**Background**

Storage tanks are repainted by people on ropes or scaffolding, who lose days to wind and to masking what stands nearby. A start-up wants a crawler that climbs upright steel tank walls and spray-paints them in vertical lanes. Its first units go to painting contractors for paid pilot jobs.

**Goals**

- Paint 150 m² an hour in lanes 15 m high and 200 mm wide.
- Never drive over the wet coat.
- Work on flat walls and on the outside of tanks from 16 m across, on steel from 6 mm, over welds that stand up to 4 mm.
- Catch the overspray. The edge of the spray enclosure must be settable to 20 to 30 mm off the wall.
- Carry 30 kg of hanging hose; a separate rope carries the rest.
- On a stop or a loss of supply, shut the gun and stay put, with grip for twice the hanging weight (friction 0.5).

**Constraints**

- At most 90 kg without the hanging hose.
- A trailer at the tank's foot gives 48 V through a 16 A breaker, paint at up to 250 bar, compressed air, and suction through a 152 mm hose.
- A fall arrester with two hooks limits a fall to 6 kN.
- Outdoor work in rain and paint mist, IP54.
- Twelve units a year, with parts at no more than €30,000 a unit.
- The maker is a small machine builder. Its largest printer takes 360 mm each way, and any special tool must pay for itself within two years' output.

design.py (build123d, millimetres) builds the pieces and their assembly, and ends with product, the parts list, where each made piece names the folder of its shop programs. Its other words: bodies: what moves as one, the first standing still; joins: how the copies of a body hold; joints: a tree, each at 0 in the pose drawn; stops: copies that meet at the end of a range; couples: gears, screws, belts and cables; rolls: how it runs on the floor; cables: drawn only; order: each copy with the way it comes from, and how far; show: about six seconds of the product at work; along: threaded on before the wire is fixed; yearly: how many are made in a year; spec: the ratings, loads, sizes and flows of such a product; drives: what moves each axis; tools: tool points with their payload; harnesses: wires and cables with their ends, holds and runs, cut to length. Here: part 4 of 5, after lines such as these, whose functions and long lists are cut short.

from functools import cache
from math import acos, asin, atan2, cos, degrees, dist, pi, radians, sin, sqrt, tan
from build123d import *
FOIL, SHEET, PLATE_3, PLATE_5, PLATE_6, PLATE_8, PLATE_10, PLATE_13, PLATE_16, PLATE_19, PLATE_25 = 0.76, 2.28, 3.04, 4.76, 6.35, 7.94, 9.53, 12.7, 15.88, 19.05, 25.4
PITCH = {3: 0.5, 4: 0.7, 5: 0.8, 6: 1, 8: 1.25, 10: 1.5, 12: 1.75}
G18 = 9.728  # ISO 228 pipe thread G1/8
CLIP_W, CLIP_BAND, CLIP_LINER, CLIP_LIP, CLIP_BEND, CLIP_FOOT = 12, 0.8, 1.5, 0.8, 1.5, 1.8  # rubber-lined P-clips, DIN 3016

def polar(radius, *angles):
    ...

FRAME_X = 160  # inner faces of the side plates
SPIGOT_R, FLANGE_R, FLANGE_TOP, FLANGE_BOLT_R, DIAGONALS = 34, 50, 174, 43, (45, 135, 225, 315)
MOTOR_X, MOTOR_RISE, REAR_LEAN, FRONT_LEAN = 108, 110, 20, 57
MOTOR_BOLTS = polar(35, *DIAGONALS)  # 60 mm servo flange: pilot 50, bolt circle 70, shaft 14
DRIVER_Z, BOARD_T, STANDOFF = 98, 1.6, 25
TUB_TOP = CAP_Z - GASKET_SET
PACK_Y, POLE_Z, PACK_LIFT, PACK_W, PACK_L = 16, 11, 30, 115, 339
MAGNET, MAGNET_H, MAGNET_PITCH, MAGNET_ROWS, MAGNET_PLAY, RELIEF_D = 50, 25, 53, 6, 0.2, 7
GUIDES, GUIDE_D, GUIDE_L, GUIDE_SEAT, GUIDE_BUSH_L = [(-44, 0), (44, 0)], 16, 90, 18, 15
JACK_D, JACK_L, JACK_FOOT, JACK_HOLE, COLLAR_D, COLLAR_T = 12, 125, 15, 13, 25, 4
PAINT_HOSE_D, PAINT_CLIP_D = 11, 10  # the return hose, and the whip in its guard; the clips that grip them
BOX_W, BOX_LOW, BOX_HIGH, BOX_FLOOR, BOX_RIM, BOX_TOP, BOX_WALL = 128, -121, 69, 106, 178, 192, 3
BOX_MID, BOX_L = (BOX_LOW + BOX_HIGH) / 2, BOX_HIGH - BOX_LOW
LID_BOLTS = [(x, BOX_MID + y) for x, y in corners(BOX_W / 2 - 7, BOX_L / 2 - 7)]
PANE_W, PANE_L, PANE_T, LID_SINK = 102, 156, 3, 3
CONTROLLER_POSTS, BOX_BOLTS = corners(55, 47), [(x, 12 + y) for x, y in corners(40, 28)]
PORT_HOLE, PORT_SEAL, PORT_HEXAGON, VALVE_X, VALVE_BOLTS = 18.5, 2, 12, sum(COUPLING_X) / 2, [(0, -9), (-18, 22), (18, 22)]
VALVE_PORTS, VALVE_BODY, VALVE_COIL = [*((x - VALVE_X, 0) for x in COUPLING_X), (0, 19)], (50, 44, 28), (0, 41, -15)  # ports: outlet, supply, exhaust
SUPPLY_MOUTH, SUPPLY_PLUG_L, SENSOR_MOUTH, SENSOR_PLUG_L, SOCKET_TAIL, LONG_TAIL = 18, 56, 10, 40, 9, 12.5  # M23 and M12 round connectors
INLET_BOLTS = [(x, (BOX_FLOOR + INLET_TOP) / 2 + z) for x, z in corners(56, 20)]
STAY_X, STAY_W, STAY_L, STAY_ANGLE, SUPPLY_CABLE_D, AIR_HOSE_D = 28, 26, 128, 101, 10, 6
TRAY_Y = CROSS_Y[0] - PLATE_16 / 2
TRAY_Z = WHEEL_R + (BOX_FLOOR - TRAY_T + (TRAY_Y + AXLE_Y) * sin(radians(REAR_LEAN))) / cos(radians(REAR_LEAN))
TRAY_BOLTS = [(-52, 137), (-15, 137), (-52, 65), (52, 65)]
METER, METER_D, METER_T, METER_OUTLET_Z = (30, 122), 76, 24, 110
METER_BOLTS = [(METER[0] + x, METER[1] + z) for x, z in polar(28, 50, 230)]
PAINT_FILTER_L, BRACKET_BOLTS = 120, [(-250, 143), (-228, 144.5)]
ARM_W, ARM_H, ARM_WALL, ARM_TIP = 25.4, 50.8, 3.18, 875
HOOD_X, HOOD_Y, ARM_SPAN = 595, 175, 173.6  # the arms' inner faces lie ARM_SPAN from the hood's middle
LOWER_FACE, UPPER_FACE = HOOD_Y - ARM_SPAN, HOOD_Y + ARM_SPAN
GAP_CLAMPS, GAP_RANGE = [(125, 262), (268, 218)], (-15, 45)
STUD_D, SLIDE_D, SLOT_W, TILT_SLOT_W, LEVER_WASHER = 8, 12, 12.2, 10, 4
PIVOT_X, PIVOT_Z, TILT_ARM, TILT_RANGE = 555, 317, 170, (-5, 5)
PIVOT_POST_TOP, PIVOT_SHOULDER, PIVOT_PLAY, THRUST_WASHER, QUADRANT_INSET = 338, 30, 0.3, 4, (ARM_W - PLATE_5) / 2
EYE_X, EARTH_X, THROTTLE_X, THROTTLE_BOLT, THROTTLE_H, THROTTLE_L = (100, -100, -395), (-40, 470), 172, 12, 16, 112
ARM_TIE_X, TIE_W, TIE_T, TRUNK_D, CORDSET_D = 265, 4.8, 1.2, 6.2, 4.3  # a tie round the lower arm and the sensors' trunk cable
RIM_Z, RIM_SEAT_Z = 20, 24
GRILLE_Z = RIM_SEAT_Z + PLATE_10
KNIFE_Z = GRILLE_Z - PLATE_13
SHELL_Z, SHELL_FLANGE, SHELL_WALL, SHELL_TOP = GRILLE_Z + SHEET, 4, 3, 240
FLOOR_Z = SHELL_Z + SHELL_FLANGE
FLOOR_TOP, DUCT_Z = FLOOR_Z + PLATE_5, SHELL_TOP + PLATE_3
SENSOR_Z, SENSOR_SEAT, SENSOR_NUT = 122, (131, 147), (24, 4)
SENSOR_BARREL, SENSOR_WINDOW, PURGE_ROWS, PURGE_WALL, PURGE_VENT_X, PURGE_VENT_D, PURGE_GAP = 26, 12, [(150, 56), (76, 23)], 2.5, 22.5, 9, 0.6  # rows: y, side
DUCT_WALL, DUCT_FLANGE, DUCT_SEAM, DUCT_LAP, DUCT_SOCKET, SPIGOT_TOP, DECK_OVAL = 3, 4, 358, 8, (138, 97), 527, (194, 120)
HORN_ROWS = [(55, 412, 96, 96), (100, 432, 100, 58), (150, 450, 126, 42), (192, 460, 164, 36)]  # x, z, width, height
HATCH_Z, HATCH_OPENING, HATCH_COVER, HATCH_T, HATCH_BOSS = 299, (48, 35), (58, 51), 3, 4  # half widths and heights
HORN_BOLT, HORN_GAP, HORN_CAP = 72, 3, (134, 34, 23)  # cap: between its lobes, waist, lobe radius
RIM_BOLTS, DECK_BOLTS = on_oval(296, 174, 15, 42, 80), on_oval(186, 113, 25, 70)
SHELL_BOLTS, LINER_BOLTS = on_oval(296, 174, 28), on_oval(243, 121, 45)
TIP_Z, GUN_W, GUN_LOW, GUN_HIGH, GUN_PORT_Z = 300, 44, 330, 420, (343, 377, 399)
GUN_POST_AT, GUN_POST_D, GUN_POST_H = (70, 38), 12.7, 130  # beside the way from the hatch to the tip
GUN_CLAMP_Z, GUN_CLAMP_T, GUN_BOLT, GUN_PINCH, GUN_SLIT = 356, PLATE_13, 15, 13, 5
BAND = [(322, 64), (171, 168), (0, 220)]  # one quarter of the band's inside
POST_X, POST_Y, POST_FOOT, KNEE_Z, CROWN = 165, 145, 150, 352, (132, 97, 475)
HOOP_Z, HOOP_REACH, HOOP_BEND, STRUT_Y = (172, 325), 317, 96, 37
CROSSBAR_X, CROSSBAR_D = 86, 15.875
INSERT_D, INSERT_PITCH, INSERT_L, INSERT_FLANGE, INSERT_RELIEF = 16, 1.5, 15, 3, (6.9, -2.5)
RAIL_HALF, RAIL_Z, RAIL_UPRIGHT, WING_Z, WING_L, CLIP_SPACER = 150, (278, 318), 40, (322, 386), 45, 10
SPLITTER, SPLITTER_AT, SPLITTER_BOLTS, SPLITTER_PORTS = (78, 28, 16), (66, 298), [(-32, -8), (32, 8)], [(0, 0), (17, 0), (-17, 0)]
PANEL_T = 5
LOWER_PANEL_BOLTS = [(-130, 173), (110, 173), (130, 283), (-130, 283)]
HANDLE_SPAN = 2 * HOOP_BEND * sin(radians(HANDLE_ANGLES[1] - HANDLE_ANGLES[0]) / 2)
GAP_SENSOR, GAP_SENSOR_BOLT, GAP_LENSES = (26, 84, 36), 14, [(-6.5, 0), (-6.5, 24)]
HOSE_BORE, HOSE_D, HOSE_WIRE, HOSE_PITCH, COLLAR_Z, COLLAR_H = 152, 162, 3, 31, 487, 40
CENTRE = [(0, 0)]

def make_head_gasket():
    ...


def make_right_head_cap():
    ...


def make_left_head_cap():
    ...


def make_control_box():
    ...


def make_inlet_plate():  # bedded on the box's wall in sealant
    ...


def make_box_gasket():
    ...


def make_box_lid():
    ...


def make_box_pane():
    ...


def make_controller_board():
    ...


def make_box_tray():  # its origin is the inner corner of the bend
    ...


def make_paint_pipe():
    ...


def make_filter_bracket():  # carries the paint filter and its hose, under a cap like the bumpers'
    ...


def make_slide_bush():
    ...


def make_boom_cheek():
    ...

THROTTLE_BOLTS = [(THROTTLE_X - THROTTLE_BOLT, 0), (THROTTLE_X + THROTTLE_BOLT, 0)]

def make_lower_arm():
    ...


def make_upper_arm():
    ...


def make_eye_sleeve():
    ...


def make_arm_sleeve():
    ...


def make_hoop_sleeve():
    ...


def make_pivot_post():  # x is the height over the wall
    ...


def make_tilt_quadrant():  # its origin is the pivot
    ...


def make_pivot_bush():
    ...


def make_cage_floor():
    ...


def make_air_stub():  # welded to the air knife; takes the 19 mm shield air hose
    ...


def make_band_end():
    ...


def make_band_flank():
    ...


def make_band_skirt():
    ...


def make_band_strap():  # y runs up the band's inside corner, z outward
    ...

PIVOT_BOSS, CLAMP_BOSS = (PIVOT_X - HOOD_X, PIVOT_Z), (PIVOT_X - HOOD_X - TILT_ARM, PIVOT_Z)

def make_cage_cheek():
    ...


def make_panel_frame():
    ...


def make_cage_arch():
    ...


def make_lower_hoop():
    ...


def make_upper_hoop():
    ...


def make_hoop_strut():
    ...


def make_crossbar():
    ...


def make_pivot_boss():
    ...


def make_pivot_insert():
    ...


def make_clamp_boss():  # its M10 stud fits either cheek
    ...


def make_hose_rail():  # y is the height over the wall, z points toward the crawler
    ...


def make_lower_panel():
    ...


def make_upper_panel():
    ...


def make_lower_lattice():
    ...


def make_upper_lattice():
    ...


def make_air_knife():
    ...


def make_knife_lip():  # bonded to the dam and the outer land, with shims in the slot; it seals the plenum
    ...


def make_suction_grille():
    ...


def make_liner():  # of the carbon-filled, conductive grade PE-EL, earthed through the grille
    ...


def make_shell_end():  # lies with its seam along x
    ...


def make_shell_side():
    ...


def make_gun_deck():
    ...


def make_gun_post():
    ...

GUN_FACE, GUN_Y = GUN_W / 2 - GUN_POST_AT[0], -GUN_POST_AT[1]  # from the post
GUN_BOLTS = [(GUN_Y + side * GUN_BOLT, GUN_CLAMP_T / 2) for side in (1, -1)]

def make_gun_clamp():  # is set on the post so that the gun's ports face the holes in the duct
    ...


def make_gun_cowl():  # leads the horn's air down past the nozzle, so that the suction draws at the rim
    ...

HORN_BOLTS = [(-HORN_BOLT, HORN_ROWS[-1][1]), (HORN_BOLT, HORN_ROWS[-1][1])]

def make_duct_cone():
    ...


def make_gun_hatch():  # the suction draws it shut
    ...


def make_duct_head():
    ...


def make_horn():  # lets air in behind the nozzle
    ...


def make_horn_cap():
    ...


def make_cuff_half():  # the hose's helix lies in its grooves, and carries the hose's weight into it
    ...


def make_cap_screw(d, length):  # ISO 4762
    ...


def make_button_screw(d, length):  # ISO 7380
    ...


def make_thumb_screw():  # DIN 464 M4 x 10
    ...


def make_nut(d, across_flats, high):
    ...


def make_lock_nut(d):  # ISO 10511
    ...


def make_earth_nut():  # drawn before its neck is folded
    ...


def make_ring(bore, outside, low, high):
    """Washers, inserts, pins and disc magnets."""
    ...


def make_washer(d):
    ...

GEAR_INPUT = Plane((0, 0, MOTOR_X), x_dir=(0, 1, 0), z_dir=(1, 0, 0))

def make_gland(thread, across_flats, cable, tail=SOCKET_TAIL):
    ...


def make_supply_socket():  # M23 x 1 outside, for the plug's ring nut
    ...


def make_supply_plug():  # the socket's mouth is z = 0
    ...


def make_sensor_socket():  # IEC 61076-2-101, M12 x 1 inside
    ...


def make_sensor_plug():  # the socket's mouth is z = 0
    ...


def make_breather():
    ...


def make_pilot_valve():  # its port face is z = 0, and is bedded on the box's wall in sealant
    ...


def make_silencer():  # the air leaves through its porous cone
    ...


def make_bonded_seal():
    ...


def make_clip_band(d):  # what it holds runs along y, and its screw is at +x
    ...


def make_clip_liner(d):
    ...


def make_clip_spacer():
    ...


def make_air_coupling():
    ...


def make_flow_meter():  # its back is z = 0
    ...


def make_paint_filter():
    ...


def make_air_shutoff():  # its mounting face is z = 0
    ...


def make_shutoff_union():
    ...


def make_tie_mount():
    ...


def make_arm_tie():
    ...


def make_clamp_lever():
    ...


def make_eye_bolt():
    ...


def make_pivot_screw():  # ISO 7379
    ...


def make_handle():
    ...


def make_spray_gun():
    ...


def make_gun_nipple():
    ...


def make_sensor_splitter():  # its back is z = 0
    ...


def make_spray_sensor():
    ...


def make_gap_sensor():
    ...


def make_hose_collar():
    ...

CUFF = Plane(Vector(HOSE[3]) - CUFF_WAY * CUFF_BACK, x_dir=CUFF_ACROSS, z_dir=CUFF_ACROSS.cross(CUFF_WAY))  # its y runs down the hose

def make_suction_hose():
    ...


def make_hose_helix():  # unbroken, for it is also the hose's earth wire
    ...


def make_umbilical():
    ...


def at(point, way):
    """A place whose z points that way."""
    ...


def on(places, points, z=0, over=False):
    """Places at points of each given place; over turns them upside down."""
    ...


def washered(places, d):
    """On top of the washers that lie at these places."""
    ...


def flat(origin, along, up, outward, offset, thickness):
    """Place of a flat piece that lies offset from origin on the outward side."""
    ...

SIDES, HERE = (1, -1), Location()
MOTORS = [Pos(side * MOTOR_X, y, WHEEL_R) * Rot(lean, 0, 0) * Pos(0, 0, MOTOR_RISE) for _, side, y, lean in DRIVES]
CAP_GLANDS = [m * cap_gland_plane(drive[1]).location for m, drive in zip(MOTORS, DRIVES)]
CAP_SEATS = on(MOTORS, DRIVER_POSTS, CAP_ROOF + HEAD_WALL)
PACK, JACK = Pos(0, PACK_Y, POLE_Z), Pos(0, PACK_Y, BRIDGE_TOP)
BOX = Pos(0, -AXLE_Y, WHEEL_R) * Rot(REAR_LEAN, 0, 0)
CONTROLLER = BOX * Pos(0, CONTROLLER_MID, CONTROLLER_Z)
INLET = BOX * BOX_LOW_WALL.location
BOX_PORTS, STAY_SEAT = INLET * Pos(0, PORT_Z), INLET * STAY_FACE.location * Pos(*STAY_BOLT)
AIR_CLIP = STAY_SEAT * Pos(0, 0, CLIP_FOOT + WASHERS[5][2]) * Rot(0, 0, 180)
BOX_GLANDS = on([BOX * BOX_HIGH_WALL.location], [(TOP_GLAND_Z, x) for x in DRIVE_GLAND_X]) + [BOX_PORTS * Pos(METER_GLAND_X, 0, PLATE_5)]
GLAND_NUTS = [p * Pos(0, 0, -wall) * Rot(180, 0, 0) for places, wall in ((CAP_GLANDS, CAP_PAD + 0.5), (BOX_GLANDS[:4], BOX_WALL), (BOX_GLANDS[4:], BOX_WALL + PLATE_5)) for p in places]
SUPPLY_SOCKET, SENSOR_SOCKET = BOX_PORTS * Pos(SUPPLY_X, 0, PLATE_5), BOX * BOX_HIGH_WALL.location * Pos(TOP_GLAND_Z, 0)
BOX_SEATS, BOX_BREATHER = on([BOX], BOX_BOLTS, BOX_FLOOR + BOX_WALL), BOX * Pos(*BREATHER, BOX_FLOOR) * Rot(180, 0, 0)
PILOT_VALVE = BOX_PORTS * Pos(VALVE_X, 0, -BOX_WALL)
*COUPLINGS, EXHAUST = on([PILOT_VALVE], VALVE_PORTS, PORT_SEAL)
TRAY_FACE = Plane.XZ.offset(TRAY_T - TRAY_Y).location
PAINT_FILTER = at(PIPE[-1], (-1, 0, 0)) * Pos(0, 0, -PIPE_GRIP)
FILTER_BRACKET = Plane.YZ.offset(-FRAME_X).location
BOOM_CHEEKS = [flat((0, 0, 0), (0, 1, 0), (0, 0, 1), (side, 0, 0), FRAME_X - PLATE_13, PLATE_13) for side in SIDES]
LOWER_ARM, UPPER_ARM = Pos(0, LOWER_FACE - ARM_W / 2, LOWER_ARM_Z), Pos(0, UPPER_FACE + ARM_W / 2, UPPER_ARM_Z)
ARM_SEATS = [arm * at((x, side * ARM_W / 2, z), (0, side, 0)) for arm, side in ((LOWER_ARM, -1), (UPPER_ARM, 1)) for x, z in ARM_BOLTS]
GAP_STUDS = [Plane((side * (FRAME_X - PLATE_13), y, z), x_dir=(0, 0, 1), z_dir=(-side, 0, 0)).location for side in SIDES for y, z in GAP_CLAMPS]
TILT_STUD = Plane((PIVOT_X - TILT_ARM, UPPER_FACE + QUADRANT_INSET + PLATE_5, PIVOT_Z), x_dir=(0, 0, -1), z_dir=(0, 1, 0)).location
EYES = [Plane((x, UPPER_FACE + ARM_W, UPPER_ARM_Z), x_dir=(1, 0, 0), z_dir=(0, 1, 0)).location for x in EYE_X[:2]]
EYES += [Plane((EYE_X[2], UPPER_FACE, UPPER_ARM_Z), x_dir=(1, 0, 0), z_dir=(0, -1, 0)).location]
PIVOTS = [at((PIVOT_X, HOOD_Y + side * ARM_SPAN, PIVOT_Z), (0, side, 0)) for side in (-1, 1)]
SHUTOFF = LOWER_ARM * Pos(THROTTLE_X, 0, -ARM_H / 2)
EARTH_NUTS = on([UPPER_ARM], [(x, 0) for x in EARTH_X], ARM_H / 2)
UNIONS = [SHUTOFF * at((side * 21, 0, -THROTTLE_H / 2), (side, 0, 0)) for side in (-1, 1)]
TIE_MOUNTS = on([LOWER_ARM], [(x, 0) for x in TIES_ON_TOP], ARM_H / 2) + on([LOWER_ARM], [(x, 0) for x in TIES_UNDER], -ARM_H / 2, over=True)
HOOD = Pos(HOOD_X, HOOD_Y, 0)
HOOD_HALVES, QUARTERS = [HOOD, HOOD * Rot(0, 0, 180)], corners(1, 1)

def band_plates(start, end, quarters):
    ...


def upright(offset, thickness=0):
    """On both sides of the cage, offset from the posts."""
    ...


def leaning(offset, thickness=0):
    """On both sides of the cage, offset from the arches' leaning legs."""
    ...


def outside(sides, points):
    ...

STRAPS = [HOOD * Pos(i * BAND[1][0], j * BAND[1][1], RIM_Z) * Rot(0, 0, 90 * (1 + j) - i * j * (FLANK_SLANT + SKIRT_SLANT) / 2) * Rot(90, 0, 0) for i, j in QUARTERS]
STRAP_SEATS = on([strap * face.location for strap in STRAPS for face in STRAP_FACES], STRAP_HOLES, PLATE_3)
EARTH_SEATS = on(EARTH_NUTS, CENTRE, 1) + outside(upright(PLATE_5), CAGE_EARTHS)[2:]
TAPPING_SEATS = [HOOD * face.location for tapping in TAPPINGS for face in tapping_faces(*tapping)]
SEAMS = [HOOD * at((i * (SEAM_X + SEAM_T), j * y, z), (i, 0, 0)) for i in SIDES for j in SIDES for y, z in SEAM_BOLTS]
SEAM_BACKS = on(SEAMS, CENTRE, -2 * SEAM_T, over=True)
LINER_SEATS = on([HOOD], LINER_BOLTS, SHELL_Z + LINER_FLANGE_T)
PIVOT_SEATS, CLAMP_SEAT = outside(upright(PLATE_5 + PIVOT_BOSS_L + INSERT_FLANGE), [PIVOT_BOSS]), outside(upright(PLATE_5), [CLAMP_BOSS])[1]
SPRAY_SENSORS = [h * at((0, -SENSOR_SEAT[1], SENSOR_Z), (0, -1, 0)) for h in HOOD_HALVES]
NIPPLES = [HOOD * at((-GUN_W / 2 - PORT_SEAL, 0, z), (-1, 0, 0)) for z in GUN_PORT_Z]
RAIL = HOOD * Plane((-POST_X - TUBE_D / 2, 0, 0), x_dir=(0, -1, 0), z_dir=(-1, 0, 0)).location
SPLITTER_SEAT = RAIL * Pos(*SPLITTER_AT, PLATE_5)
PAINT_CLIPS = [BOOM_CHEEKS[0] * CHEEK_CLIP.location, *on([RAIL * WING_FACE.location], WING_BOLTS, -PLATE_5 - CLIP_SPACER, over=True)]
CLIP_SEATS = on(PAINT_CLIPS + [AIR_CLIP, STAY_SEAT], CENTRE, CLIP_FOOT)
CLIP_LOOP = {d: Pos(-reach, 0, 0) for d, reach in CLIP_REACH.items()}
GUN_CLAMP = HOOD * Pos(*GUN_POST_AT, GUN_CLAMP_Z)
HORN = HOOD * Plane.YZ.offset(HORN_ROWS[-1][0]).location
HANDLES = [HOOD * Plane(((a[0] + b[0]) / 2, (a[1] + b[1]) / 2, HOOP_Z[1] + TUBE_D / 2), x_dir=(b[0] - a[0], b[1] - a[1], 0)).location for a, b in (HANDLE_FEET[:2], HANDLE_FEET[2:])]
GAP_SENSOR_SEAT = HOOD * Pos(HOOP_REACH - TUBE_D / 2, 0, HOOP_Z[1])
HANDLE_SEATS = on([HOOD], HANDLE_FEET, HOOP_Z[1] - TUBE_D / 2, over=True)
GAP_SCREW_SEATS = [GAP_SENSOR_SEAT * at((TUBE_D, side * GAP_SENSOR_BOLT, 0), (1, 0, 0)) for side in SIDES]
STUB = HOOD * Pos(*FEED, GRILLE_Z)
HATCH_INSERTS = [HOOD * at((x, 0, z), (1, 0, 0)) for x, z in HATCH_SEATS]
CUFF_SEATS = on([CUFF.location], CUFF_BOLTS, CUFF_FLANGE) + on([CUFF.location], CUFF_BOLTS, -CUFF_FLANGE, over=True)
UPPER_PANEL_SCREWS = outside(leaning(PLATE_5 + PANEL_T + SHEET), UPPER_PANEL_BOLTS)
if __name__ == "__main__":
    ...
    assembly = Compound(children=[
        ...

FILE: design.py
        *[p * make_head_gasket() for p in on(MOTORS, CENTRE, TUB_TOP)],  # Head gasket
        *[p * make_right_head_cap() for p in MOTORS[0::2]],  # Right head cap
        *[p * make_left_head_cap() for p in MOTORS[1::2]],  # Left head cap
        *[p * make_washer(3) for p in CAP_SEATS],  # Cap washer
        *[p * make_button_screw(3, 35) for p in washered(CAP_SEATS, 3)],  # Cap screw
        *[p * make_gland(12, 15, 6.3) for p in CAP_GLANDS + BOX_GLANDS[:4]],  # Gland
        *[p * make_gland(12, 15, 4.4, LONG_TAIL) for p in BOX_GLANDS[4:]],  # Small gland
        *[p * make_nut(12, 15, 3.5) for p in GLAND_NUTS + on([BOX_BREATHER], CENTRE, -BOX_WALL, over=True)],  # Gland nut
        Pos(0, TRAY_Y, TRAY_Z) * Rot(REAR_LEAN, 0, 0) * make_box_tray(),  # Box tray-1
        *[p * make_button_screw(6, 16) for p in on([TRAY_FACE], TRAY_BOLTS)],  # Tray screw
        TRAY_FACE * Pos(*METER) * make_flow_meter(),  # Flow meter-1
        *[p * make_button_screw(5, 30) for p in on([TRAY_FACE], METER_BOLTS, METER_T)],  # Meter screw
        HERE * make_paint_pipe(),  # Paint pipe-1
        PAINT_FILTER * make_paint_filter(),  # Paint filter-1
        FILTER_BRACKET * make_filter_bracket(),  # Filter bracket-1
        *[p * make_cap_screw(5, 16) for p in on([FILTER_BRACKET], BRACKET_BOLTS, PLATE_8)],  # Bracket screw
        BOX * make_control_box(),  # Control box-1
        BOX_BREATHER * make_breather(),  # Breather-1
        *[p * make_washer(5) for p in BOX_SEATS],  # Box washer
        *[p * make_button_screw(5, 10) for p in washered(BOX_SEATS, 5)],  # Box screw
        *[p * make_ring(3, 4, -6, 0) for p in on([CONTROLLER], CONTROLLER_POSTS)],  # Board insert
        CONTROLLER * make_controller_board(),  # Controller board-1
        *[p * make_cap_screw(3, 6) for p in on([CONTROLLER], CONTROLLER_POSTS, BOARD_T)],  # Board screw
        *[p * make_ring(4, 5, -8, 0) for p in on([INLET], INLET_BOLTS)],  # Inlet insert
        INLET * make_inlet_plate(),  # Inlet plate-1
        *[p * make_button_screw(4, 12) for p in on([INLET], INLET_BOLTS, PLATE_5)],  # Inlet screw
        STAY_SEAT * CLIP_LOOP[SUPPLY_CABLE_D] * make_clip_band(SUPPLY_CABLE_D),  # Cable clip-1
        STAY_SEAT * CLIP_LOOP[SUPPLY_CABLE_D] * make_clip_liner(SUPPLY_CABLE_D),  # Cable clip liner-1
        AIR_CLIP * CLIP_LOOP[AIR_HOSE_D] * make_clip_band(AIR_HOSE_D),  # Air clip-1
        AIR_CLIP * CLIP_LOOP[AIR_HOSE_D] * make_clip_liner(AIR_HOSE_D),  # Air clip liner-1
        *[p * CLIP_LOOP[PAINT_CLIP_D] * make_clip_band(PAINT_CLIP_D) for p in PAINT_CLIPS],  # Paint clip
        *[p * CLIP_LOOP[PAINT_CLIP_D] * make_clip_liner(PAINT_CLIP_D) for p in PAINT_CLIPS],  # Paint clip liner
        *[p * make_washer(5) for p in CLIP_SEATS],  # Clip washer
        *[p * make_button_screw(5, 12) for p in washered(CLIP_SEATS[::3], 5)],  # Clip screw
        *[p * make_clip_spacer() for p in on(PAINT_CLIPS[1:], CENTRE, -CLIP_SPACER)],  # Clip spacer
        *[p * make_button_screw(5, 20) for p in washered(CLIP_SEATS[1:3], 5)],  # Wing screw
        SUPPLY_SOCKET * make_supply_socket(),  # Supply socket-1
        SUPPLY_SOCKET * Pos(0, 0, -PLATE_5 - BOX_WALL - 4) * make_nut(20, 24, 4),  # Supply socket nut-1
        SUPPLY_SOCKET * Pos(0, 0, SUPPLY_MOUTH) * make_supply_plug(),  # Supply plug-1
        SENSOR_SOCKET * make_sensor_socket(),  # Sensor socket-1
        SENSOR_SOCKET * Pos(0, 0, -BOX_WALL - 3) * make_nut(16, 19, 3),  # Sensor socket nut-1
        SENSOR_SOCKET * Pos(0, 0, SENSOR_MOUTH) * make_sensor_plug(),  # Sensor plug-1
        PILOT_VALVE * make_pilot_valve(),  # Pilot valve-1
        *[p * make_button_screw(4, 16) for p in on([PILOT_VALVE], VALVE_BOLTS, BOX_WALL + PLATE_5)],  # Valve screw
        *[p * make_bonded_seal() for p in COUPLINGS + [EXHAUST]],  # Port seal
        EXHAUST * make_silencer(),  # Silencer-1
        *[p * make_air_coupling() for p in COUPLINGS],  # Air coupling
        *[p * make_ring(4, 5, -8, 0) for p in on([BOX], LID_BOLTS, BOX_RIM)],  # Lid insert
        BOX * Pos(0, 0, BOX_RIM) * make_box_gasket(),  # Box gasket-1
        BOX * make_box_lid(),  # Box lid-1
        BOX * Pos(0, BOX_MID, BOX_TOP - PANE_T) * make_box_pane(),  # Box pane-1
        *[p * make_button_screw(4, 20) for p in on([BOX], LID_BOLTS, BOX_TOP - LID_SINK)],  # Lid screw
        *[p * make_boom_cheek() for p in BOOM_CHEEKS],  # Boom cheek
        *[p * make_slide_bush() for p in on(GAP_STUDS, CENTRE, -PLATE_13 - PLATE_8)],  # Slide bush
        *[p * make_ring(8.4, 21, 0, LEVER_WASHER) for p in GAP_STUDS + [TILT_STUD]],  # Lever washer
        *[p * Pos(0, 0, LEVER_WASHER) * make_clamp_lever() for p in GAP_STUDS + [TILT_STUD]],  # Clamp lever
        LOWER_ARM * make_lower_arm(),  # Lower arm-1
        UPPER_ARM * make_upper_arm(),  # Upper arm-1
        *[p * make_arm_sleeve() for p in ARM_SEATS],  # Arm sleeve
        *[p * make_washer(6) for p in ARM_SEATS],  # Arm washer
        *[p * make_button_screw(6, 40) for p in washered(ARM_SEATS, 6)],  # Arm screw
        Pos(PIVOT_X, UPPER_FACE + ARM_W / 2, 0) * Rot(0, -90, 0) * make_pivot_post(),  # Pivot post-1
        flat((PIVOT_X, UPPER_FACE, PIVOT_Z), (1, 0, 0), (0, 0, 1), (0, 1, 0), QUADRANT_INSET, PLATE_5) * make_tilt_quadrant(),  # Tilt quadrant-1
        *[p * make_pivot_bush() for p in PIVOTS],  # Pivot bush
        *[p * make_eye_bolt() for p in EYES],  # Eye bolt
        *[p * make_eye_sleeve() for p in EYES],  # Eye sleeve
        *[p * make_washer(12) for p in on(EYES, CENTRE, -ARM_W, over=True)],  # Eye washer
        *[p * make_lock_nut(12) for p in washered(on(EYES, CENTRE, -ARM_W, over=True), 12)],  # Eye nut
        *[p * make_earth_nut() for p in EARTH_NUTS],  # Earth nut
        *[p * make_button_screw(5, 16) for p in on(EARTH_SEATS, CENTRE, 0.8)],  # Earth screw
        *[p * make_tie_mount() for p in TIE_MOUNTS],  # Tie mount
        LOWER_ARM * Pos(ARM_TIE_X, 0, 0) * make_arm_tie(),  # Arm tie-1
        SHUTOFF * make_air_shutoff(),  # Air shutoff-1
        *[p * make_shutoff_union() for p in UNIONS],  # Shutoff union
        *[p * make_button_screw(3, 20) for p in on([LOWER_ARM], THROTTLE_BOLTS, -ARM_H / 2 - THROTTLE_H, over=True)],  # Shutoff screw
        HOOD * Pos(0, 0, FLOOR_Z) * make_cage_floor(),  # Cage floor-1
        *[p * make_band_end() for p in band_plates((BAND[0][0], -BAND[0][1]), BAND[0], QUARTERS[:2])],  # Band end
        *[p * make_band_flank() for p in band_plates(BAND[0], BAND[1], QUARTERS)],  # Band flank
        *[p * make_band_skirt() for p in band_plates(BAND[1], BAND[2], QUARTERS)],  # Band skirt
        *[p * make_band_strap() for p in STRAPS],  # Band strap
        *[p * make_button_screw(5, 8) for p in STRAP_SEATS],  # Strap screw
        *[p * make_cage_cheek() for p in upright(0, PLATE_5)],  # Cage cheek
        *[p * make_cage_arch() for p in HOOD_HALVES[::-1]],  # Cage arch
        *[p * make_panel_frame() for p in leaning(0, PLATE_5)],  # Panel frame
        *[p * make_lower_hoop() for p in on(HOOD_HALVES, CENTRE, HOOP_Z[0])],  # Lower hoop
        HOOD * Pos(0, 0, HOOP_Z[1]) * make_upper_hoop(),  # Upper hoop-1
        *[p * make_hoop_strut() for p in on([HOOD], [(HOOP_REACH, -STRUT_Y), (HOOP_REACH, STRUT_Y)], HOOP_Z[0])],  # Hoop strut
        *[p * Plane((CROSSBAR_X, -CROWN[1], CROWN[2]), x_dir=(0, 0, 1), z_dir=(0, 1, 0)).location * make_crossbar() for p in HOOD_HALVES],  # Crossbar
        *[p * make_pivot_boss() for p in outside(upright(PLATE_5), [PIVOT_BOSS])],  # Pivot boss
        *[p * make_pivot_insert() for p in on(PIVOT_SEATS, CENTRE, -INSERT_FLANGE)],  # Pivot insert
        RAIL * make_hose_rail(),  # Hose rail-1
        SPLITTER_SEAT * make_sensor_splitter(),  # Sensor splitter-1
        *[p * make_button_screw(4, 20) for p in on([SPLITTER_SEAT], SPLITTER_BOLTS, SPLITTER[2])],  # Splitter screw
        CLAMP_SEAT * make_clamp_boss(),  # Clamp boss-1
        CLAMP_SEAT * Rot(180, 0, 0) * Pos(0, 0, PLATE_5) * make_lock_nut(10),  # Boss nut-1
        *[p * make_ring(12.2, 24, 0, THRUST_WASHER) for p in PIVOT_SEATS],  # Thrust washer
        *[p * make_pivot_screw() for p in PIVOT_SEATS],  # Pivot screw
        *[p * make_lower_panel() for p in upright(PLATE_5, PANEL_T)],  # Lower panel
        *[p * make_lower_lattice() for p in upright(PLATE_5 + PANEL_T, SHEET)],  # Lower lattice
        *[p * make_upper_panel() for p in leaning(PLATE_5, PANEL_T)],  # Upper panel
        *[p * make_upper_lattice() for p in leaning(PLATE_5 + PANEL_T, SHEET)],  # Upper lattice
        *[p * make_button_screw(4, 12) for p in outside(upright(PLATE_5 + PANEL_T + SHEET), LOWER_PANEL_BOLTS)],  # Lower panel screw
        *[p * make_button_screw(4, 12) for p in UPPER_PANEL_SCREWS],  # Upper panel screw
        *[p * make_handle() for p in HANDLES],  # Handle
        *[p * make_hoop_sleeve() for p in HANDLE_SEATS + GAP_SCREW_SEATS],  # Hoop sleeve
        *[p * make_washer(5) for p in HANDLE_SEATS],  # Handle washer
        *[p * make_button_screw(5, 30) for p in washered(HANDLE_SEATS, 5)],  # Handle screw

        GAP_SENSOR_SEAT * make_gap_sensor(),  # Gap sensor-1
        *[p * make_washer(4) for p in SEAMS + SEAM_BACKS + LINER_SEATS + GAP_SCREW_SEATS],  # Hood washer
        *[p * make_button_screw(4, 30) for p in washered(GAP_SCREW_SEATS, 4)],  # Gap sensor screw
        HOOD * Pos(0, 0, KNIFE_Z) * make_air_knife(),  # Air knife-1
        HOOD * Pos(0, 0, KNIFE_Z) * make_knife_lip(),  # Knife lip-1
        HOOD * Pos(0, 0, GRILLE_Z) * make_suction_grille(),  # Suction grille-1
        *[p * make_button_screw(4, 20) for p in on([HOOD], RIM_BOLTS, RIM_SEAT_Z, over=True)],  # Rim screw
        *[p * make_button_screw(4, 8) for p in on([HOOD], SHELL_BOLTS, SHELL_Z, over=True)],  # Shell screw
        STUB * make_air_stub(),  # Air stub-1
        HOOD * make_liner(),  # Liner-1
        *[p * make_button_screw(4, 10) for p in on([HOOD], LINER_BOLTS, GRILLE_Z, over=True)],  # Liner screw
        *[p * make_lock_nut(4) for p in washered(LINER_SEATS, 4)],  # Liner nut
        *[p * Rot(0, 0, -90) * make_shell_end() for p in HOOD_HALVES],  # Shell end
        *[p * make_shell_side() for p in HOOD_HALVES],  # Shell side
        *[p * make_cap_screw(4, 14) for p in washered(SEAMS, 4)],  # Seam screw
        *[p * make_lock_nut(4) for p in washered(SEAM_BACKS, 4)],  # Seam nut
        *[p * make_spray_sensor() for p in SPRAY_SENSORS],  # Spray sensor
        *[p * Plane.XZ.location * Pos(0, SENSOR_Z, SENSOR_SEAT[1] - SENSOR_NUT[1]) * make_nut(18, *SENSOR_NUT) for p in HOOD_HALVES],  # Sensor nut
        *[p * make_ring(4, 5, -6, 0) for p in TAPPING_SEATS],  # Tapping insert
        *[p * make_button_screw(4, 6) for p in TAPPING_SEATS],  # Blanking screw
        *[p * make_ring(4, 5, -8, 0) for p in on([HOOD], DECK_BOLTS, SHELL_TOP)],  # Deck insert
        HOOD * Pos(0, 0, SHELL_TOP) * make_gun_deck(),  # Gun deck-1
        HOOD * Pos(*GUN_POST_AT, DUCT_Z) * make_gun_post(),  # Gun post-1
        HOOD * at((*GUN_POST_AT, SHELL_TOP), (0, 0, -1)) * make_button_screw(6, 16),  # Post screw-1
        GUN_CLAMP * make_gun_clamp(),  # Gun clamp-1
        GUN_CLAMP * at((GUN_PINCH, -12, GUN_CLAMP_T / 2), (0, -1, 0)) * make_cap_screw(5, 25),  # Pinch screw-1
        *[GUN_CLAMP * at((GUN_FACE + 10, y, z), (1, 0, 0)) * make_cap_screw(5, 20) for y, z in GUN_BOLTS],  # Gun screw
        HOOD * make_spray_gun(),  # Spray gun-1
        *[p * make_bonded_seal() for p in NIPPLES],  # Gun seal
        *[p * make_gun_nipple() for p in NIPPLES],  # Gun nipple
        HOOD * make_duct_cone(),  # Duct cone-1
        HOOD * make_gun_hatch(),  # Gun hatch-1
        *[p * make_ring(4, 5, -8, 0) for p in HATCH_INSERTS],  # Hatch insert
        *[p * make_thumb_screw() for p in on(HATCH_INSERTS, CENTRE, HATCH_BOSS)],  # Thumb screw
        HOOD * make_duct_head(),  # Duct head-1
        HOOD * make_gun_cowl(),  # Gun cowl-1
        HOOD * make_horn(),  # Horn-1
        *[p * make_button_screw(4, 16) for p in on([HOOD], DECK_BOLTS, DUCT_Z + DUCT_FLANGE)],  # Deck screw
        *[p * make_ring(4, 5, -6, 0) for p in on([HORN], HORN_BOLTS)],  # Horn insert
        *[p * make_ring(4.3, 8, 0, HORN_GAP) for p in on([HORN], HORN_BOLTS)],  # Horn spacer
        HORN * Pos(0, HORN_ROWS[-1][1], HORN_GAP) * make_horn_cap(),  # Horn cap-1
        *[p * make_button_screw(4, 12) for p in on([HORN], HORN_BOLTS, HORN_GAP + PLATE_3)],  # Horn screw
        HERE * make_suction_hose(),  # Suction hose-1
        HERE * make_hose_helix(),  # Hose helix-1
        HOOD * Pos(0, 0, COLLAR_Z) * Rot(0, 0, 15) * make_hose_collar(),  # Hose collar-1
        HERE * make_umbilical(),  # Umbilical-1
        *[CUFF.location * Rot(turn, 0, 0) * make_cuff_half() for turn in (0, 180)],  # Cuff half
        *[p * make_washer(6) for p in CUFF_SEATS],  # Cuff washer
        *[p * make_cap_screw(6, 25) for p in washered(CUFF_SEATS[:4], 6)],  # Cuff screw
        *[p * make_lock_nut(6) for p in washered(CUFF_SEATS[4:], 6)],  # Cuff nut
    ])


# ================================================================ pieces
ALU, ALU_SHEET, ALU_TUBE, BLUE, GREEN, PALE = "aluminium 6061-T6", "aluminium 5052-H32", "aluminium 6061-T4", "#1d5c9c plastic", "#4c6654 paint", "#c4c0a4 plastic"
MADE = {
    **dict.fromkeys(["Side plate", "Cross member", "Belly plate", "Bumper cap", "Wheel", "Bearing housing", "Boom cheek", "Lower arm", "Upper arm",
                     "Pivot post", "Pivot boss", "Air knife", "Gun clamp", "Hoop strut", "Crossbar", "Air stub", "Eye sleeve", "Arm sleeve", "Hoop sleeve",
                     "Magnet bridge", "Magnet frame", "Nut keeper", "Filter bracket"], (ALU, "aluminium")),
    **dict.fromkeys(["Box tray", "Tilt quadrant", "Cage floor", "Band end", "Band flank", "Band skirt", "Cage cheek", "Panel frame", "Lower lattice", "Upper lattice",
                     "Suction grille", "Gun deck", "Knife lip", "Hose rail"], (ALU_SHEET, "aluminium")),
    **dict.fromkeys(["Bumper", "Cage arch", "Lower hoop", "Upper hoop"], (ALU_TUBE, "aluminium")),
    **dict.fromkeys(["Slide bush", "Motor shaft", "Gun post", "Inner spacer", "Outer spacer", "Clamp boss"], ("stainless steel 303", "stainless steel")),
    **dict.fromkeys(["Magnet cover", "Paint pipe", "Band strap"], ("stainless steel 316", "stainless steel")),
    **dict.fromkeys(["Head tub", "Right head cap", "Left head cap"], ("ASA", BLUE)),
    **dict.fromkeys(["Lower panel", "Upper panel"], ("PP", BLUE)),
    **dict.fromkeys(["Shell end", "Shell side"], ("PETG", GREEN)),
    **dict.fromkeys(["Duct cone", "Duct head", "Horn", "Gun cowl", "Gun hatch"], ("PETG", "#202022 paint")),
    **dict.fromkeys(["Control box", "Box lid"], ("ASA", PALE)),
    **dict.fromkeys(["Head gasket", "Box gasket"], ("foam", "#d0d0cc plastic")),
    **dict.fromkeys(["Driver board", "Controller board"], ("FR4", "green")),
    "Magnet yoke": ("mild steel S235", "nickel"), "End shield": ("free-cutting steel 11SMnPb30", "nickel"), "Tyre": ("rubber NBR", "black rubber"),
    "Box pane": ("acrylic", "#141c30 plastic"), "Inlet plate": (ALU_SHEET, "#c4c0a4 paint"), "Liner": ("HDPE", "#303030 plastic"),
    "Cuff half": ("PETG", "#202022 plastic"), "Horn cap": (ALU_SHEET, "dark grey paint"), "Motor housing": (ALU, "#1c1c1e anodised"),
    **dict.fromkeys(["Pivot bush", "Slotted bush"], ("phosphor bronze", "bronze")),
    **dict.fromkeys(["Axle", "Pivot insert"], ("alloy steel 42CrMo4", "zinc steel")),
}
STANDARD = {
    "Frame screw": "ISO7380 M8x25", "Belly screw": "ISO7380 M6x16", "Bumper screw": "ISO4762 M4x20", "Cover screw": "ISO7380 M4x8", "Pack screw": "ISO4762 M5x30",
    "Wheel screw": "ISO4762 M6x16", "Gearbox screw": "ISO4762 M6x25", "Motor screw": "ISO4762 M4x16", "Shield screw": "ISO4762 M3x16", "Brake screw": "ISO4762 M3x35",
    "Tub screw": "ISO7380 M4x10", "Cap screw": "ISO7380 M3x35", "Tray screw": "ISO7380 M6x16", "Meter screw": "ISO7380 M5x30", "Box screw": "ISO7380 M5x10",
    "Board screw": "ISO4762 M3x6", "Lid screw": "ISO7380 M4x20", "Arm screw": "ISO7380 M6x40", "Shutoff screw": "ISO7380 M3x20", "Lower panel screw": "ISO7380 M4x12",
    "Upper panel screw": "ISO7380 M4x12", "Handle screw": "ISO7380 M5x30", "Gap sensor screw": "ISO7380 M4x30", "Rim screw": "ISO7380 M4x20", "Seam screw": "ISO4762 M4x14",
    "Post screw": "ISO7380 M6x16", "Pinch screw": "ISO4762 M5x25", "Gun screw": "ISO4762 M5x20", "Deck screw": "ISO7380 M4x16", "Horn screw": "ISO7380 M4x12",
    "Cuff screw": "ISO4762 M6x25", "Earth screw": "ISO7380 M5x16", "Shell screw": "ISO7380 M4x8", "Liner screw": "ISO7380 M4x10",
    "Keeper screw": "ISO7380 M5x20", "Bracket screw": "ISO4762 M5x16", "Valve screw": "ISO7380 M4x16", "Strap screw": "ISO7380 M5x8", "Blanking screw": "ISO7380 M4x6",
    "Inlet screw": "ISO7380 M4x12", "Clip screw": "ISO7380 M5x12", "Wing screw": "ISO7380 M5x20", "Splitter screw": "ISO7380 M4x20",
    "Seam nut": "ISO10511 M4", "Liner nut": "ISO10511 M4", "Cuff nut": "ISO7040 M6", "Boss nut": "ISO7040 M10", "Eye nut": "ISO7040 M12",
    "Hood washer": "ISO7089 M4", "Handle washer": "ISO7089 M5", "Cuff washer": "ISO7089 M6", "Arm washer": "ISO7089 M6", "Eye washer": "ISO7089 M12",
    "Cap washer": "NYLON M3", "Tub washer": "NYLON M4", "Box washer": "NYLON M5", "Neck seal": "ORING 62x2", "Frame dowel": "ISO2338 6x16",
    "Tub insert": "INSERT M3x6", "Board insert": "INSERT M3x6", "Lid insert": "INSERT M4x8", "Deck insert": "INSERT M4x8", "Horn insert": "INSERT M4x6",
    "Hatch insert": "INSERT M4x8", "Tapping insert": "INSERT M4x6", "Inlet insert": "INSERT M4x8", "Jack washer": "ISO7089 M12", "Clip washer": "ISO7089 M5",
    **{f"{where} bearing {ring}": f"BEARING {size}" for where, size in (("Front", 6002), ("Rear", 6000)) for ring in ("inner", "outer")},
}


def xyz(place, x=0, y=0, z=0):
    return [round(v, 3) for v in (place * Pos(x, y, z)).position]


def way(place, x=0, y=0, z=1):
    return [round(v, 5) for v in (place * Pos(x, y, z)).position - place.position]


def threads(d, start, end, points=CENTRE, plane=Plane.XY, pitch=None, male=False):
    return [{"male": male, "d": d, "pitch": pitch or PITCH[d], "from": xyz(plane.location, *p, start), "to": xyz(plane.location, *p, end)} for p in points]


def standard(size):  # the button heads stand in the weather, and are stainless
    return {"bought": f"{size} A2", "material": "stainless steel 304", "finish": "stainless steel"} if size.startswith("ISO7380") else {"bought": size}


def bought(name, material, finish, grams, threaded=(), **more):
    return {"bought": name, "material": material, "finish": finish, "grams": grams, **({"threads": threaded} if threaded else {}), **more}


GEARBOX = "right-angle planetary gearbox 90, 100 to 1, 100 N m, 200 N m peak, hollow output 22"
MOTOR = "frameless torque motor 50 x 25, bore 26, 48 V, 0.64 N m, 2 N m peak"
WHEEL_BEARING = "sealed angular contact ball bearing 7205 B, 25 x 52 x 15, for mounting in pairs"
BRAKE = "spring-applied brake 1 N m, 24 V, bore 8, 56 x 29"
SUCTION_HOSE = "antistatic suction hose 152 mm with outer wear helix"
UNITS = {
    "Gearbox case": bought(GEARBOX, "aluminium", "#8c8a84 paint", 2200, threads(6, FRAME_X, FRAME_X - 14, polar(FLANGE_BOLT_R, *DIAGONALS)) + threads(4, MOTOR_RISE, MOTOR_RISE - 11, MOTOR_BOLTS, GEAR_INPUT)),
    "Gearbox output": bought(GEARBOX, "steel", "steel", 580),
    "Gearbox input": bought(GEARBOX, "steel", "steel", 440),
    "Stator": bought(MOTOR, "laminated silicon steel", "steel", 160),
    "Windings": bought(MOTOR, "copper, potted", "copper", 34),
    "Rotor": bought(MOTOR, "steel ring with neodymium magnets", "nickel", 79),
    "Wheel bearing inner": bought(WHEEL_BEARING, "bearing steel 100Cr6", "steel", 45),
    "Wheel bearing outer": bought(WHEEL_BEARING, "bearing steel 100Cr6", "steel", 85),
    "Brake body": bought(BRAKE, "mild steel S235", "zinc steel", 254),
    "Brake plate": bought(BRAKE, "mild steel S235", "nitrided grey steel", 51),
    "Brake disc": bought(BRAKE, "steel hub, aluminium disc with linings", "black linings", 25),
    "Encoder magnet": bought("diametral encoder magnet 6 x 2.5", "neodymium", "nickel", 0.5),
    "Magnet": bought("neodymium block magnet N45 50 x 50 x 25", "neodymium", "nickel", 470),
    "Guide screw": bought("shoulder screw 16 x 90, M12, ISO 7379, 12.9, zinc flake", "alloy steel 12.9", "zinc steel", 192, threads(12, -3.5, -18, male=True)),
    "Guide bush": bought("wrapped plain bush 16 x 18 x 15, bronze, PTFE-lined", "phosphor bronze", "bronze", 6.5),
    "Jack stud": bought("stud DIN 6379 M12 x 125, 10.9, zinc flake", "alloy steel 10.9", "zinc steel", 95,
                        threads(JACK_D, 0, -JACK_FOOT, male=True) + threads(JACK_D, JACK_L - JACK_FOOT - 75, JACK_L - JACK_FOOT, male=True)),
    "Jack nut": bought("collar nut DIN 6331 M12, class 10, zinc flake", "steel", "zinc steel", 31, threads(JACK_D, 0, 1.5 * JACK_D)),
    "Wave spring": bought("wave spring washer for a 26 mm bearing bore, 0.3 thick, 2.5 free, 40 N at 1.5", "spring steel", "blackened spring steel", 0.4, flexible=True),
    "Thumb screw": bought("knurled thumb screw DIN 464 M4 x 10", "steel", "blackened steel", 8.7, threads(4, 0, -10, male=True)),
    "Axle key": bought("parallel key DIN6885 A 6 x 6 x 50, steel C45", "steel C45", "bright steel", 13.8),
    "Motor key": bought("parallel key DIN6885 A 5 x 5 x 16, steel C45", "steel C45", "bright steel", 2.9),
    "Brake key": bought("parallel key DIN6885 A 2 x 2 x 8, steel C45", "steel C45", "bright steel", 0.24),
    "Axle locknut": bought("bearing locknut KM5, M25 x 1.5, self-locking", "steel", "steel", 28, threads(25, 0, 7, pitch=1.5)),
    "Circlip": bought("bore circlip DIN 472 52 x 2, groove 55 x 2.15", "spring steel", "blackened spring steel", 8.8, flexible=True),
    "Axle seal": bought("rotary shaft seal 40 x 62 x 7, type AS, nbr", "rubber", "black rubber", 27.1),
    "Standoff": bought("hexagon standoff M3 x 25, male-female", "brass", "brass", 5.6, threads(3, 0, -6, male=True) + threads(3, STANDOFF, STANDOFF - 6)),
    "Lever washer": bought("heavy washer DIN 7349 8.4 x 21 x 4, stainless A2", "stainless steel 304", "stainless steel", 9.2),
    "Thrust washer": bought("bronze thrust washer 12 x 24 x 4", "phosphor bronze", "bronze", 11.8),
    "Earth nut": bought("blind rivet nut M5, flat head, sheet 3-5.5, steel", "zinc steel", "zinc steel", 2.2, threads(5, -9, -14.5)),
    "Breather": bought("breather plug M12 x 1.5 with a water-repellent filter, IP66", "pa6", "black plastic", 3, threads(12, 0, -8, pitch=1.5, male=True)),
    "Horn spacer": bought("spacer sleeve 4.3 x 8 x 3", "pa6", "black plastic", 0.12),
    "Gland": bought("cable gland M12 x 1.5, cable 3.5 to 7 mm, IP68", "pa6", "black plastic", 4, threads(12, 0, -SOCKET_TAIL, pitch=1.5, male=True)),
    "Small gland": bought("cable gland M12 x 1.5, long thread, with a reducing seal, cable 2 to 5 mm, IP68", "pa6", "black plastic", 4, threads(12, 0, -LONG_TAIL, pitch=1.5, male=True)),
    "Tie mount": bought("self-adhesive cable tie mount 19 x 19", "pa6", "black plastic", 0.8),
    "Clip spacer": bought("aluminium round spacer M5 x 10, plain, outside 10", "aluminium", "plain aluminium", 1.52),
    "Arm tie": bought("cable tie 200 x 4.8, UV-proof", "pa6", "black plastic", 1.3),
    "Gland nut": bought("gland locknut M12 x 1.5", "brass", "nickel", 2.4, threads(12, 0, 3.5, pitch=1.5)),
    "Supply socket": bought("M23 panel connector, 8 pins with leads, 10 A, M20 x 1.5 fixing, IP67", "brass", "nickel", 50,
                            threads(20, 0, -LONG_TAIL, pitch=1.5, male=True) + threads(23, SUPPLY_MOUTH, SUPPLY_MOUTH - 10, pitch=1, male=True)),
    "Supply plug": bought("M23 cable plug, 8 contacts, 10 A, for 10 mm cable, IP67", "zinc die casting", "nickel", 110, threads(23, 0, -8, pitch=1)),
    "Sensor socket": bought("M12 panel socket, 5 contacts with leads, M16 x 1.5 fixing, IP67", "brass", "nickel", 20,
                            threads(16, 0, -SOCKET_TAIL, pitch=1.5, male=True) + threads(12, SENSOR_MOUTH, SENSOR_MOUTH - 9, pitch=1)),
    "Sensor plug": bought("M12 cable plug, 5 pins, for 6 to 8 mm cable, IP67", "pa6", "black plastic", 14, threads(12, 0, -8, pitch=1, male=True)),
    "Sensor socket nut": bought("gland locknut M16 x 1.5", "brass", "nickel", 3, threads(16, 0, 3, pitch=1.5)),
    "Supply socket nut": bought("gland locknut M20 x 1.5", "brass", "nickel", 6, threads(20, 0, 4, pitch=1.5)),
    "Pilot valve": bought("direct-acting pneumatic solenoid valve 3/2 on a sub-base, G1/8 with ported exhaust, 24 V DC 3 W, closed at rest", "aluminium", "black plastic", 180,
                          threads(G18, 0, -10, VALVE_PORTS, pitch=0.907) + threads(4, 0, -9, VALVE_BOLTS)),
    "Silencer": bought("pneumatic silencer G1/8, sintered bronze", "brass", "bronze", 22, threads(G18, 0, -8, pitch=0.907, male=True)),
    "Gun seal": bought("bonded seal G1/8, 10.4 x 16 x 2, stainless with a solvent-proof FFKM lip, 400 bar", "stainless steel 316", "stainless steel", 1.4),
    "Whip grommet": bought("slit rubber grommet with one flange, for a 20 mm hole, 11 x 20 x 12", "rubber", "black rubber", 4.5, flexible=True),
    "Sensor splitter": bought("passive sensor splitter, three M8 3-pole sockets, without LEDs, moulded on a 5-core PUR cable, IP67", "pbt", "black plastic", 50),
    "Port seal": bought("bonded seal G1/8, 10.4 x 16 x 2, steel with an NBR lip", "zinc steel", "zinc steel", 1.4),
    "Air coupling": bought("quick air coupling G1/8 with plug for 6 mm tube, 10 bar", "aluminium", "#2a86c8 paint", 45, threads(G18, 0, -10, pitch=0.907, male=True)),
    "Flow meter": bought("gear flow meter for paint, 0.1 to 4 L/min, 250 bar, 24 V pulse output", "aluminium and stainless steel", "#1d5c9c paint", 450),
    "Paint filter": bought("in-line paint filter, 3/8 tube to 1/4 NPSM, 350 bar, body 7/8 inch", "stainless steel 316", "stainless steel", 250),
    "Air shutoff": bought("venting hand shut-off valve 3/2, M5, 10 bar", "pbt", "#e0501c plastic", 22, [t for side in SIDES for t in threads(5, side * 21, side * 15, [(0, -THROTTLE_H / 2)], Plane.YZ)]),
    "Shutoff union": bought("push-in union M5 for 6 mm tube, long", "pbt", "#6fa07a plastic", 5, threads(5, 0, -5, male=True)),
    "Clamp lever": bought("adjustable clamping lever M8 x 25, lever 63 mm, zinc", "zinc die casting", "black powder coat", 83, threads(8, 0, -25, male=True)),
    "Eye bolt": bought("long-shank eye bolt M12 x 45, 340 kg, stainless A2", "stainless steel 304", "stainless steel", 180, threads(12, 0, -45, male=True)),
    "Pivot screw": bought("shoulder screw 12 x 30, M10, ISO 7379, 12.9", "alloy steel 12.9", "blackened steel", 49.1, threads(10, -3, -16, male=True)),
    "Handle": bought("bow handle 84 x 46, M5", "aluminium", "#b01c24 paint", 45, threads(5, 0, 12, [(-HANDLE_SPAN / 2, 0), (HANDLE_SPAN / 2, 0)])),
    "Spray gun": bought("automatic airless spray gun, 250 bar, air-operated, reversible tip 0.019 inch", "stainless steel and aluminium", "stainless steel", 800,
                        threads(G18, -GUN_W / 2, 10 - GUN_W / 2, [(0, z) for z in GUN_PORT_Z], Plane.YZ, 0.907)
                        + threads(5, GUN_W / 2, GUN_W / 2 - 13, [(y, GUN_CLAMP_Z + GUN_CLAMP_T / 2) for y in (-GUN_BOLT, GUN_BOLT)], Plane.YZ)),
    "Gun nipple": bought("high-pressure extension nipple G1/8 x 140, 400 bar", "stainless steel 316", "stainless steel", 205, threads(G18, 0, -10, pitch=0.907, male=True)),
    "Spray sensor": bought("optical spray fan sensor M18 with an M8 socket, 24 V", "brass", "#b8a8a4 paint", 60, threads(18, 0, -SENSOR_BARREL, pitch=1, male=True)),
    "Sensor nut": bought("locknut M18 x 1", "brass", "nickel", 8, threads(18, 0, 4, pitch=1)),
    "Gap sensor": bought("laser distance sensor 100 to 500 mm, 24 V, 0 to 10 V", "aluminium", "aluminium", 130, threads(4, 0, -11, [(-GAP_SENSOR_BOLT, 0), (GAP_SENSOR_BOLT, 0)], Plane.YZ)),
    "Suction hose": bought(SUCTION_HOSE, "rubber", "black rubber", 1900),
    "Hose helix": bought(SUCTION_HOSE, "pvc-coated spring wire", "#c8c8c8 plastic", 700, flexible=True),
    "Hose collar": bought("wide band hose clamp 155 to 170 mm", "stainless steel 304", "stainless steel", 300),
    "Umbilical": bought("sleeved umbilical 70 mm: 2 x 10 mm2 supply cable, signal pairs, earth, two paint hoses and two air hoses, its last metre", "rubber", "black rubber", 1400),
}
for name, d, band_grams, liner_grams in (("Cable clip", SUPPLY_CABLE_D, 5.4, 1.1), ("Air clip", AIR_HOSE_D, 4.4, 0.7), ("Paint clip", PAINT_CLIP_D, 5.4, 1.1)):
    clip = f"P-clip {d} mm, band {CLIP_W} wide, rubber-lined steel, M5"
    UNITS |= {name: bought(clip, "zinc steel", "zinc steel", band_grams), f"{name} liner": bought(clip, "rubber", "black rubber", liner_grams, flexible=True)}


# ================================================================ bodies, joins and the order of assembly
def copies(name, last, first=1):
    return [f"{name}-{k}" for k in range(first, last + 1)]


def share(k, name, count):
    """The copies that the k-th like sub-assembly takes."""
    return copies(name, k * count, (k - 1) * count + 1)


def numbered(k, *names):
    return [f"{name}-{k}" for name in names]


def every(**counts):
    return [copy for name, count in counts.items() for copy in copies(name.replace("_", " "), count)]


def put(what, side=None, travel=40):
    return {"put": [what] if isinstance(what, str) else what, **({"from": list(side), "travel": travel} if side else {})}


def clipped(k, screw, *spacer):
    """The steps that close the k-th paint clip."""
    return [put(what, way(PAINT_CLIPS[k - 1])) for what in (*spacer, numbered(k, "Paint clip", "Paint clip liner"), f"Clip washer-{k}", screw)]


def group(name, *steps):
    return {"group": name, "steps": list(steps)}


RIGHT, LEFT, AHEAD, BEHIND, ABOVE, BELOW = (1, 0, 0), (-1, 0, 0), (0, 1, 0), (0, -1, 0), (0, 0, 1), (0, 0, -1)
BOOM = every(Boom_cheek=2, Lower_arm=1, Upper_arm=1, Arm_screw=8, Pivot_post=1, Tilt_quadrant=1, Pivot_bush=2, Eye_bolt=3, Eye_nut=3, Air_shutoff=1, Shutoff_union=2, Shutoff_screw=2,
             Earth_screw=2, Tie_mount=6, Arm_tie=1, Eye_sleeve=3, Eye_washer=3, Arm_sleeve=8, Arm_washer=8, Earth_nut=2)
CAGE = every(Cage_floor=1, Band_end=2, Band_flank=4, Band_skirt=4, Cage_cheek=2, Cage_arch=2, Panel_frame=2, Lower_hoop=2, Upper_hoop=1, Hoop_strut=2, Crossbar=2, Pivot_boss=2,
             Clamp_boss=1, Pivot_screw=2, Lower_panel=2, Lower_lattice=2, Upper_panel=2, Upper_lattice=2, Lower_panel_screw=8, Upper_panel_screw=6, Handle=2, Handle_screw=4,
             Gap_sensor=1, Gap_sensor_screw=2, Boss_nut=1, Thrust_washer=2, Hoop_sleeve=6, Handle_washer=4, Band_strap=4, Strap_screw=16,
             Pivot_insert=2, Hose_rail=1, Sensor_splitter=1, Splitter_screw=2, Clip_spacer=2, Wing_screw=2)
CLIP_SET = ("Paint clip", "Paint clip liner", "Clip washer")
BOOM += numbered(1, *CLIP_SET, "Clip screw")
CAGE += numbered(5, "Clamp lever", "Lever washer") + copies("Earth screw", 4, 3) + numbered(2, *CLIP_SET) + numbered(3, *CLIP_SET)
SPRAY_HEAD = every(Air_knife=1, Suction_grille=1, Rim_screw=12, Air_stub=1, Liner=1, Knife_lip=1, Shell_end=2, Shell_side=2, Seam_screw=8, Seam_nut=8, Spray_sensor=2, Sensor_nut=2,
                   Deck_insert=8, Gun_deck=1, Gun_post=1, Post_screw=1, Gun_clamp=1, Pinch_screw=1, Gun_screw=2, Spray_gun=1, Gun_nipple=3, Duct_cone=1, Duct_head=1, Horn=1, Deck_screw=8,
                   Horn_insert=2, Horn_spacer=2, Horn_cap=1, Horn_screw=2, Gun_cowl=1, Hood_washer=22, Shell_screw=4, Liner_screw=4, Liner_nut=4,
                   Gun_hatch=1, Hatch_insert=2, Thumb_screw=2, Tapping_insert=12, Blanking_screw=12, Gun_seal=3)
HOSES = every(Suction_hose=1, Hose_helix=1, Hose_collar=1, Umbilical=1, Cuff_half=2, Cuff_screw=4, Cuff_nut=4, Cuff_washer=8)
bodies = {"chassis": copies("Side plate", 2), "boom": BOOM, "hood": CAGE + SPRAY_HEAD + HOSES}
joints = [
    {"name": "gap", "type": "slide", "on": "chassis", "moves": "boom", "at": [0, *GAP_CLAMPS[0]], "axis": ABOVE, "range": GAP_RANGE, "holds_by": ["Side plate-1", "Boom cheek-1"]},
    {"name": "tilt", "type": "hinge", "on": "boom", "moves": "hood", "at": [PIVOT_X, HOOD_Y, PIVOT_Z], "axis": AHEAD, "range": TILT_RANGE, "after": {"gap": 30},
     "holds_by": ["Tilt quadrant-1", "Clamp boss-1"]}]
stops = [{"joint": "gap", "at": end, "between": ["Boom cheek-1", "Slide bush-1"]} for end in GAP_RANGE]
stops += [{"joint": "tilt", "at": end, "between": ["Clamp lever-5", "Tilt quadrant-1"]} for end in TILT_RANGE]
couples, drives = [], []

# Frame and magnet pack
CROSS_PIECES, JACK_LEAD = ("Cross member-1", "Magnet bridge-1", "Cross member-2"), PITCH[JACK_D] / 360
bodies |= {"magnet pack": every(Magnet_yoke=1, Magnet_frame=1, Magnet=2 * MAGNET_ROWS, Magnet_cover=1, Cover_screw=4, Pack_screw=4, Guide_screw=2, Jack_stud=1), "jack nut": ["Jack nut-1"]}
joints += [{"name": "jack", "type": "hinge", "on": "chassis", "moves": "jack nut", "at": xyz(JACK, z=COLLAR_T), "axis": BELOW, "range": (0, PACK_LIFT / JACK_LEAD),
            "holds_by": ["Jack nut-1", "Jack stud-1"]},
           {"name": "release", "type": "slide", "on": "chassis", "moves": "magnet pack", "at": xyz(JACK, *GUIDES[1], -GUIDE_BUSH_L), "axis": ABOVE, "range": (0, PACK_LIFT)}]
couples.append({"follows": "release", "drive": "jack", "ratio": JACK_LEAD, "between": ["Jack stud-1", "Jack nut-1"]})
stops += [{"joint": "release", "at": end, "between": [copy, "Magnet bridge-1"]} for end, copy in ((0, "Guide screw-1"), (PACK_LIFT, "Magnet yoke-1"))]
joins = [[f"Frame dowel-{k + 1}", CROSS_PIECES[k % 3], "press"] for k in range(6)]
joins += [[magnet, "Magnet yoke-1", "glue"] for magnet in copies("Magnet", 2 * MAGNET_ROWS)]
joins += [[bush, "Magnet bridge-1", "press"] for bush in every(Guide_bush=2, Slotted_bush=2, Whip_grommet=2)]
order = [put("Belly plate-1"), put(copies("Cross member", 2), ABOVE),
         group("bridge", put("Magnet bridge-1"), put(numbered(1, "Guide bush", "Slotted bush"), ABOVE), put(numbered(2, "Guide bush", "Slotted bush"), BELOW, 50),
               put("Whip grommet-1", AHEAD), put("Whip grommet-2", BEHIND)),
         put("@bridge", ABOVE), put(copies("Belly screw", 12), BELOW)]
for k, side in ((1, RIGHT), (2, LEFT)):
    order += [put(share(k, "Frame dowel", 3), side), put(f"Side plate-{k}", side), put(share(k, "Frame screw", 6), side)]
order += [group("magnet pack", put("Magnet frame-1"), put("Magnet yoke-1", ABOVE), put(copies("Pack screw", 4), ABOVE), put("Jack stud-1", ABOVE),
                put(copies("Magnet", 2 * MAGNET_ROWS)[::2], BELOW), put(copies("Magnet", 2 * MAGNET_ROWS)[1::2], BELOW), put("Magnet cover-1", BELOW),
                put(share(1, "Cover screw", 2), AHEAD), put(share(2, "Cover screw", 2), BEHIND)),
          put("@magnet pack", BELOW, 160), put(copies("Guide screw", 2), ABOVE, 115), put("Jack washer-1", ABOVE), put("Jack nut-1", ABOVE), put("Nut keeper-1", ABOVE),
          put(copies("Keeper screw", 2), ABOVE)]
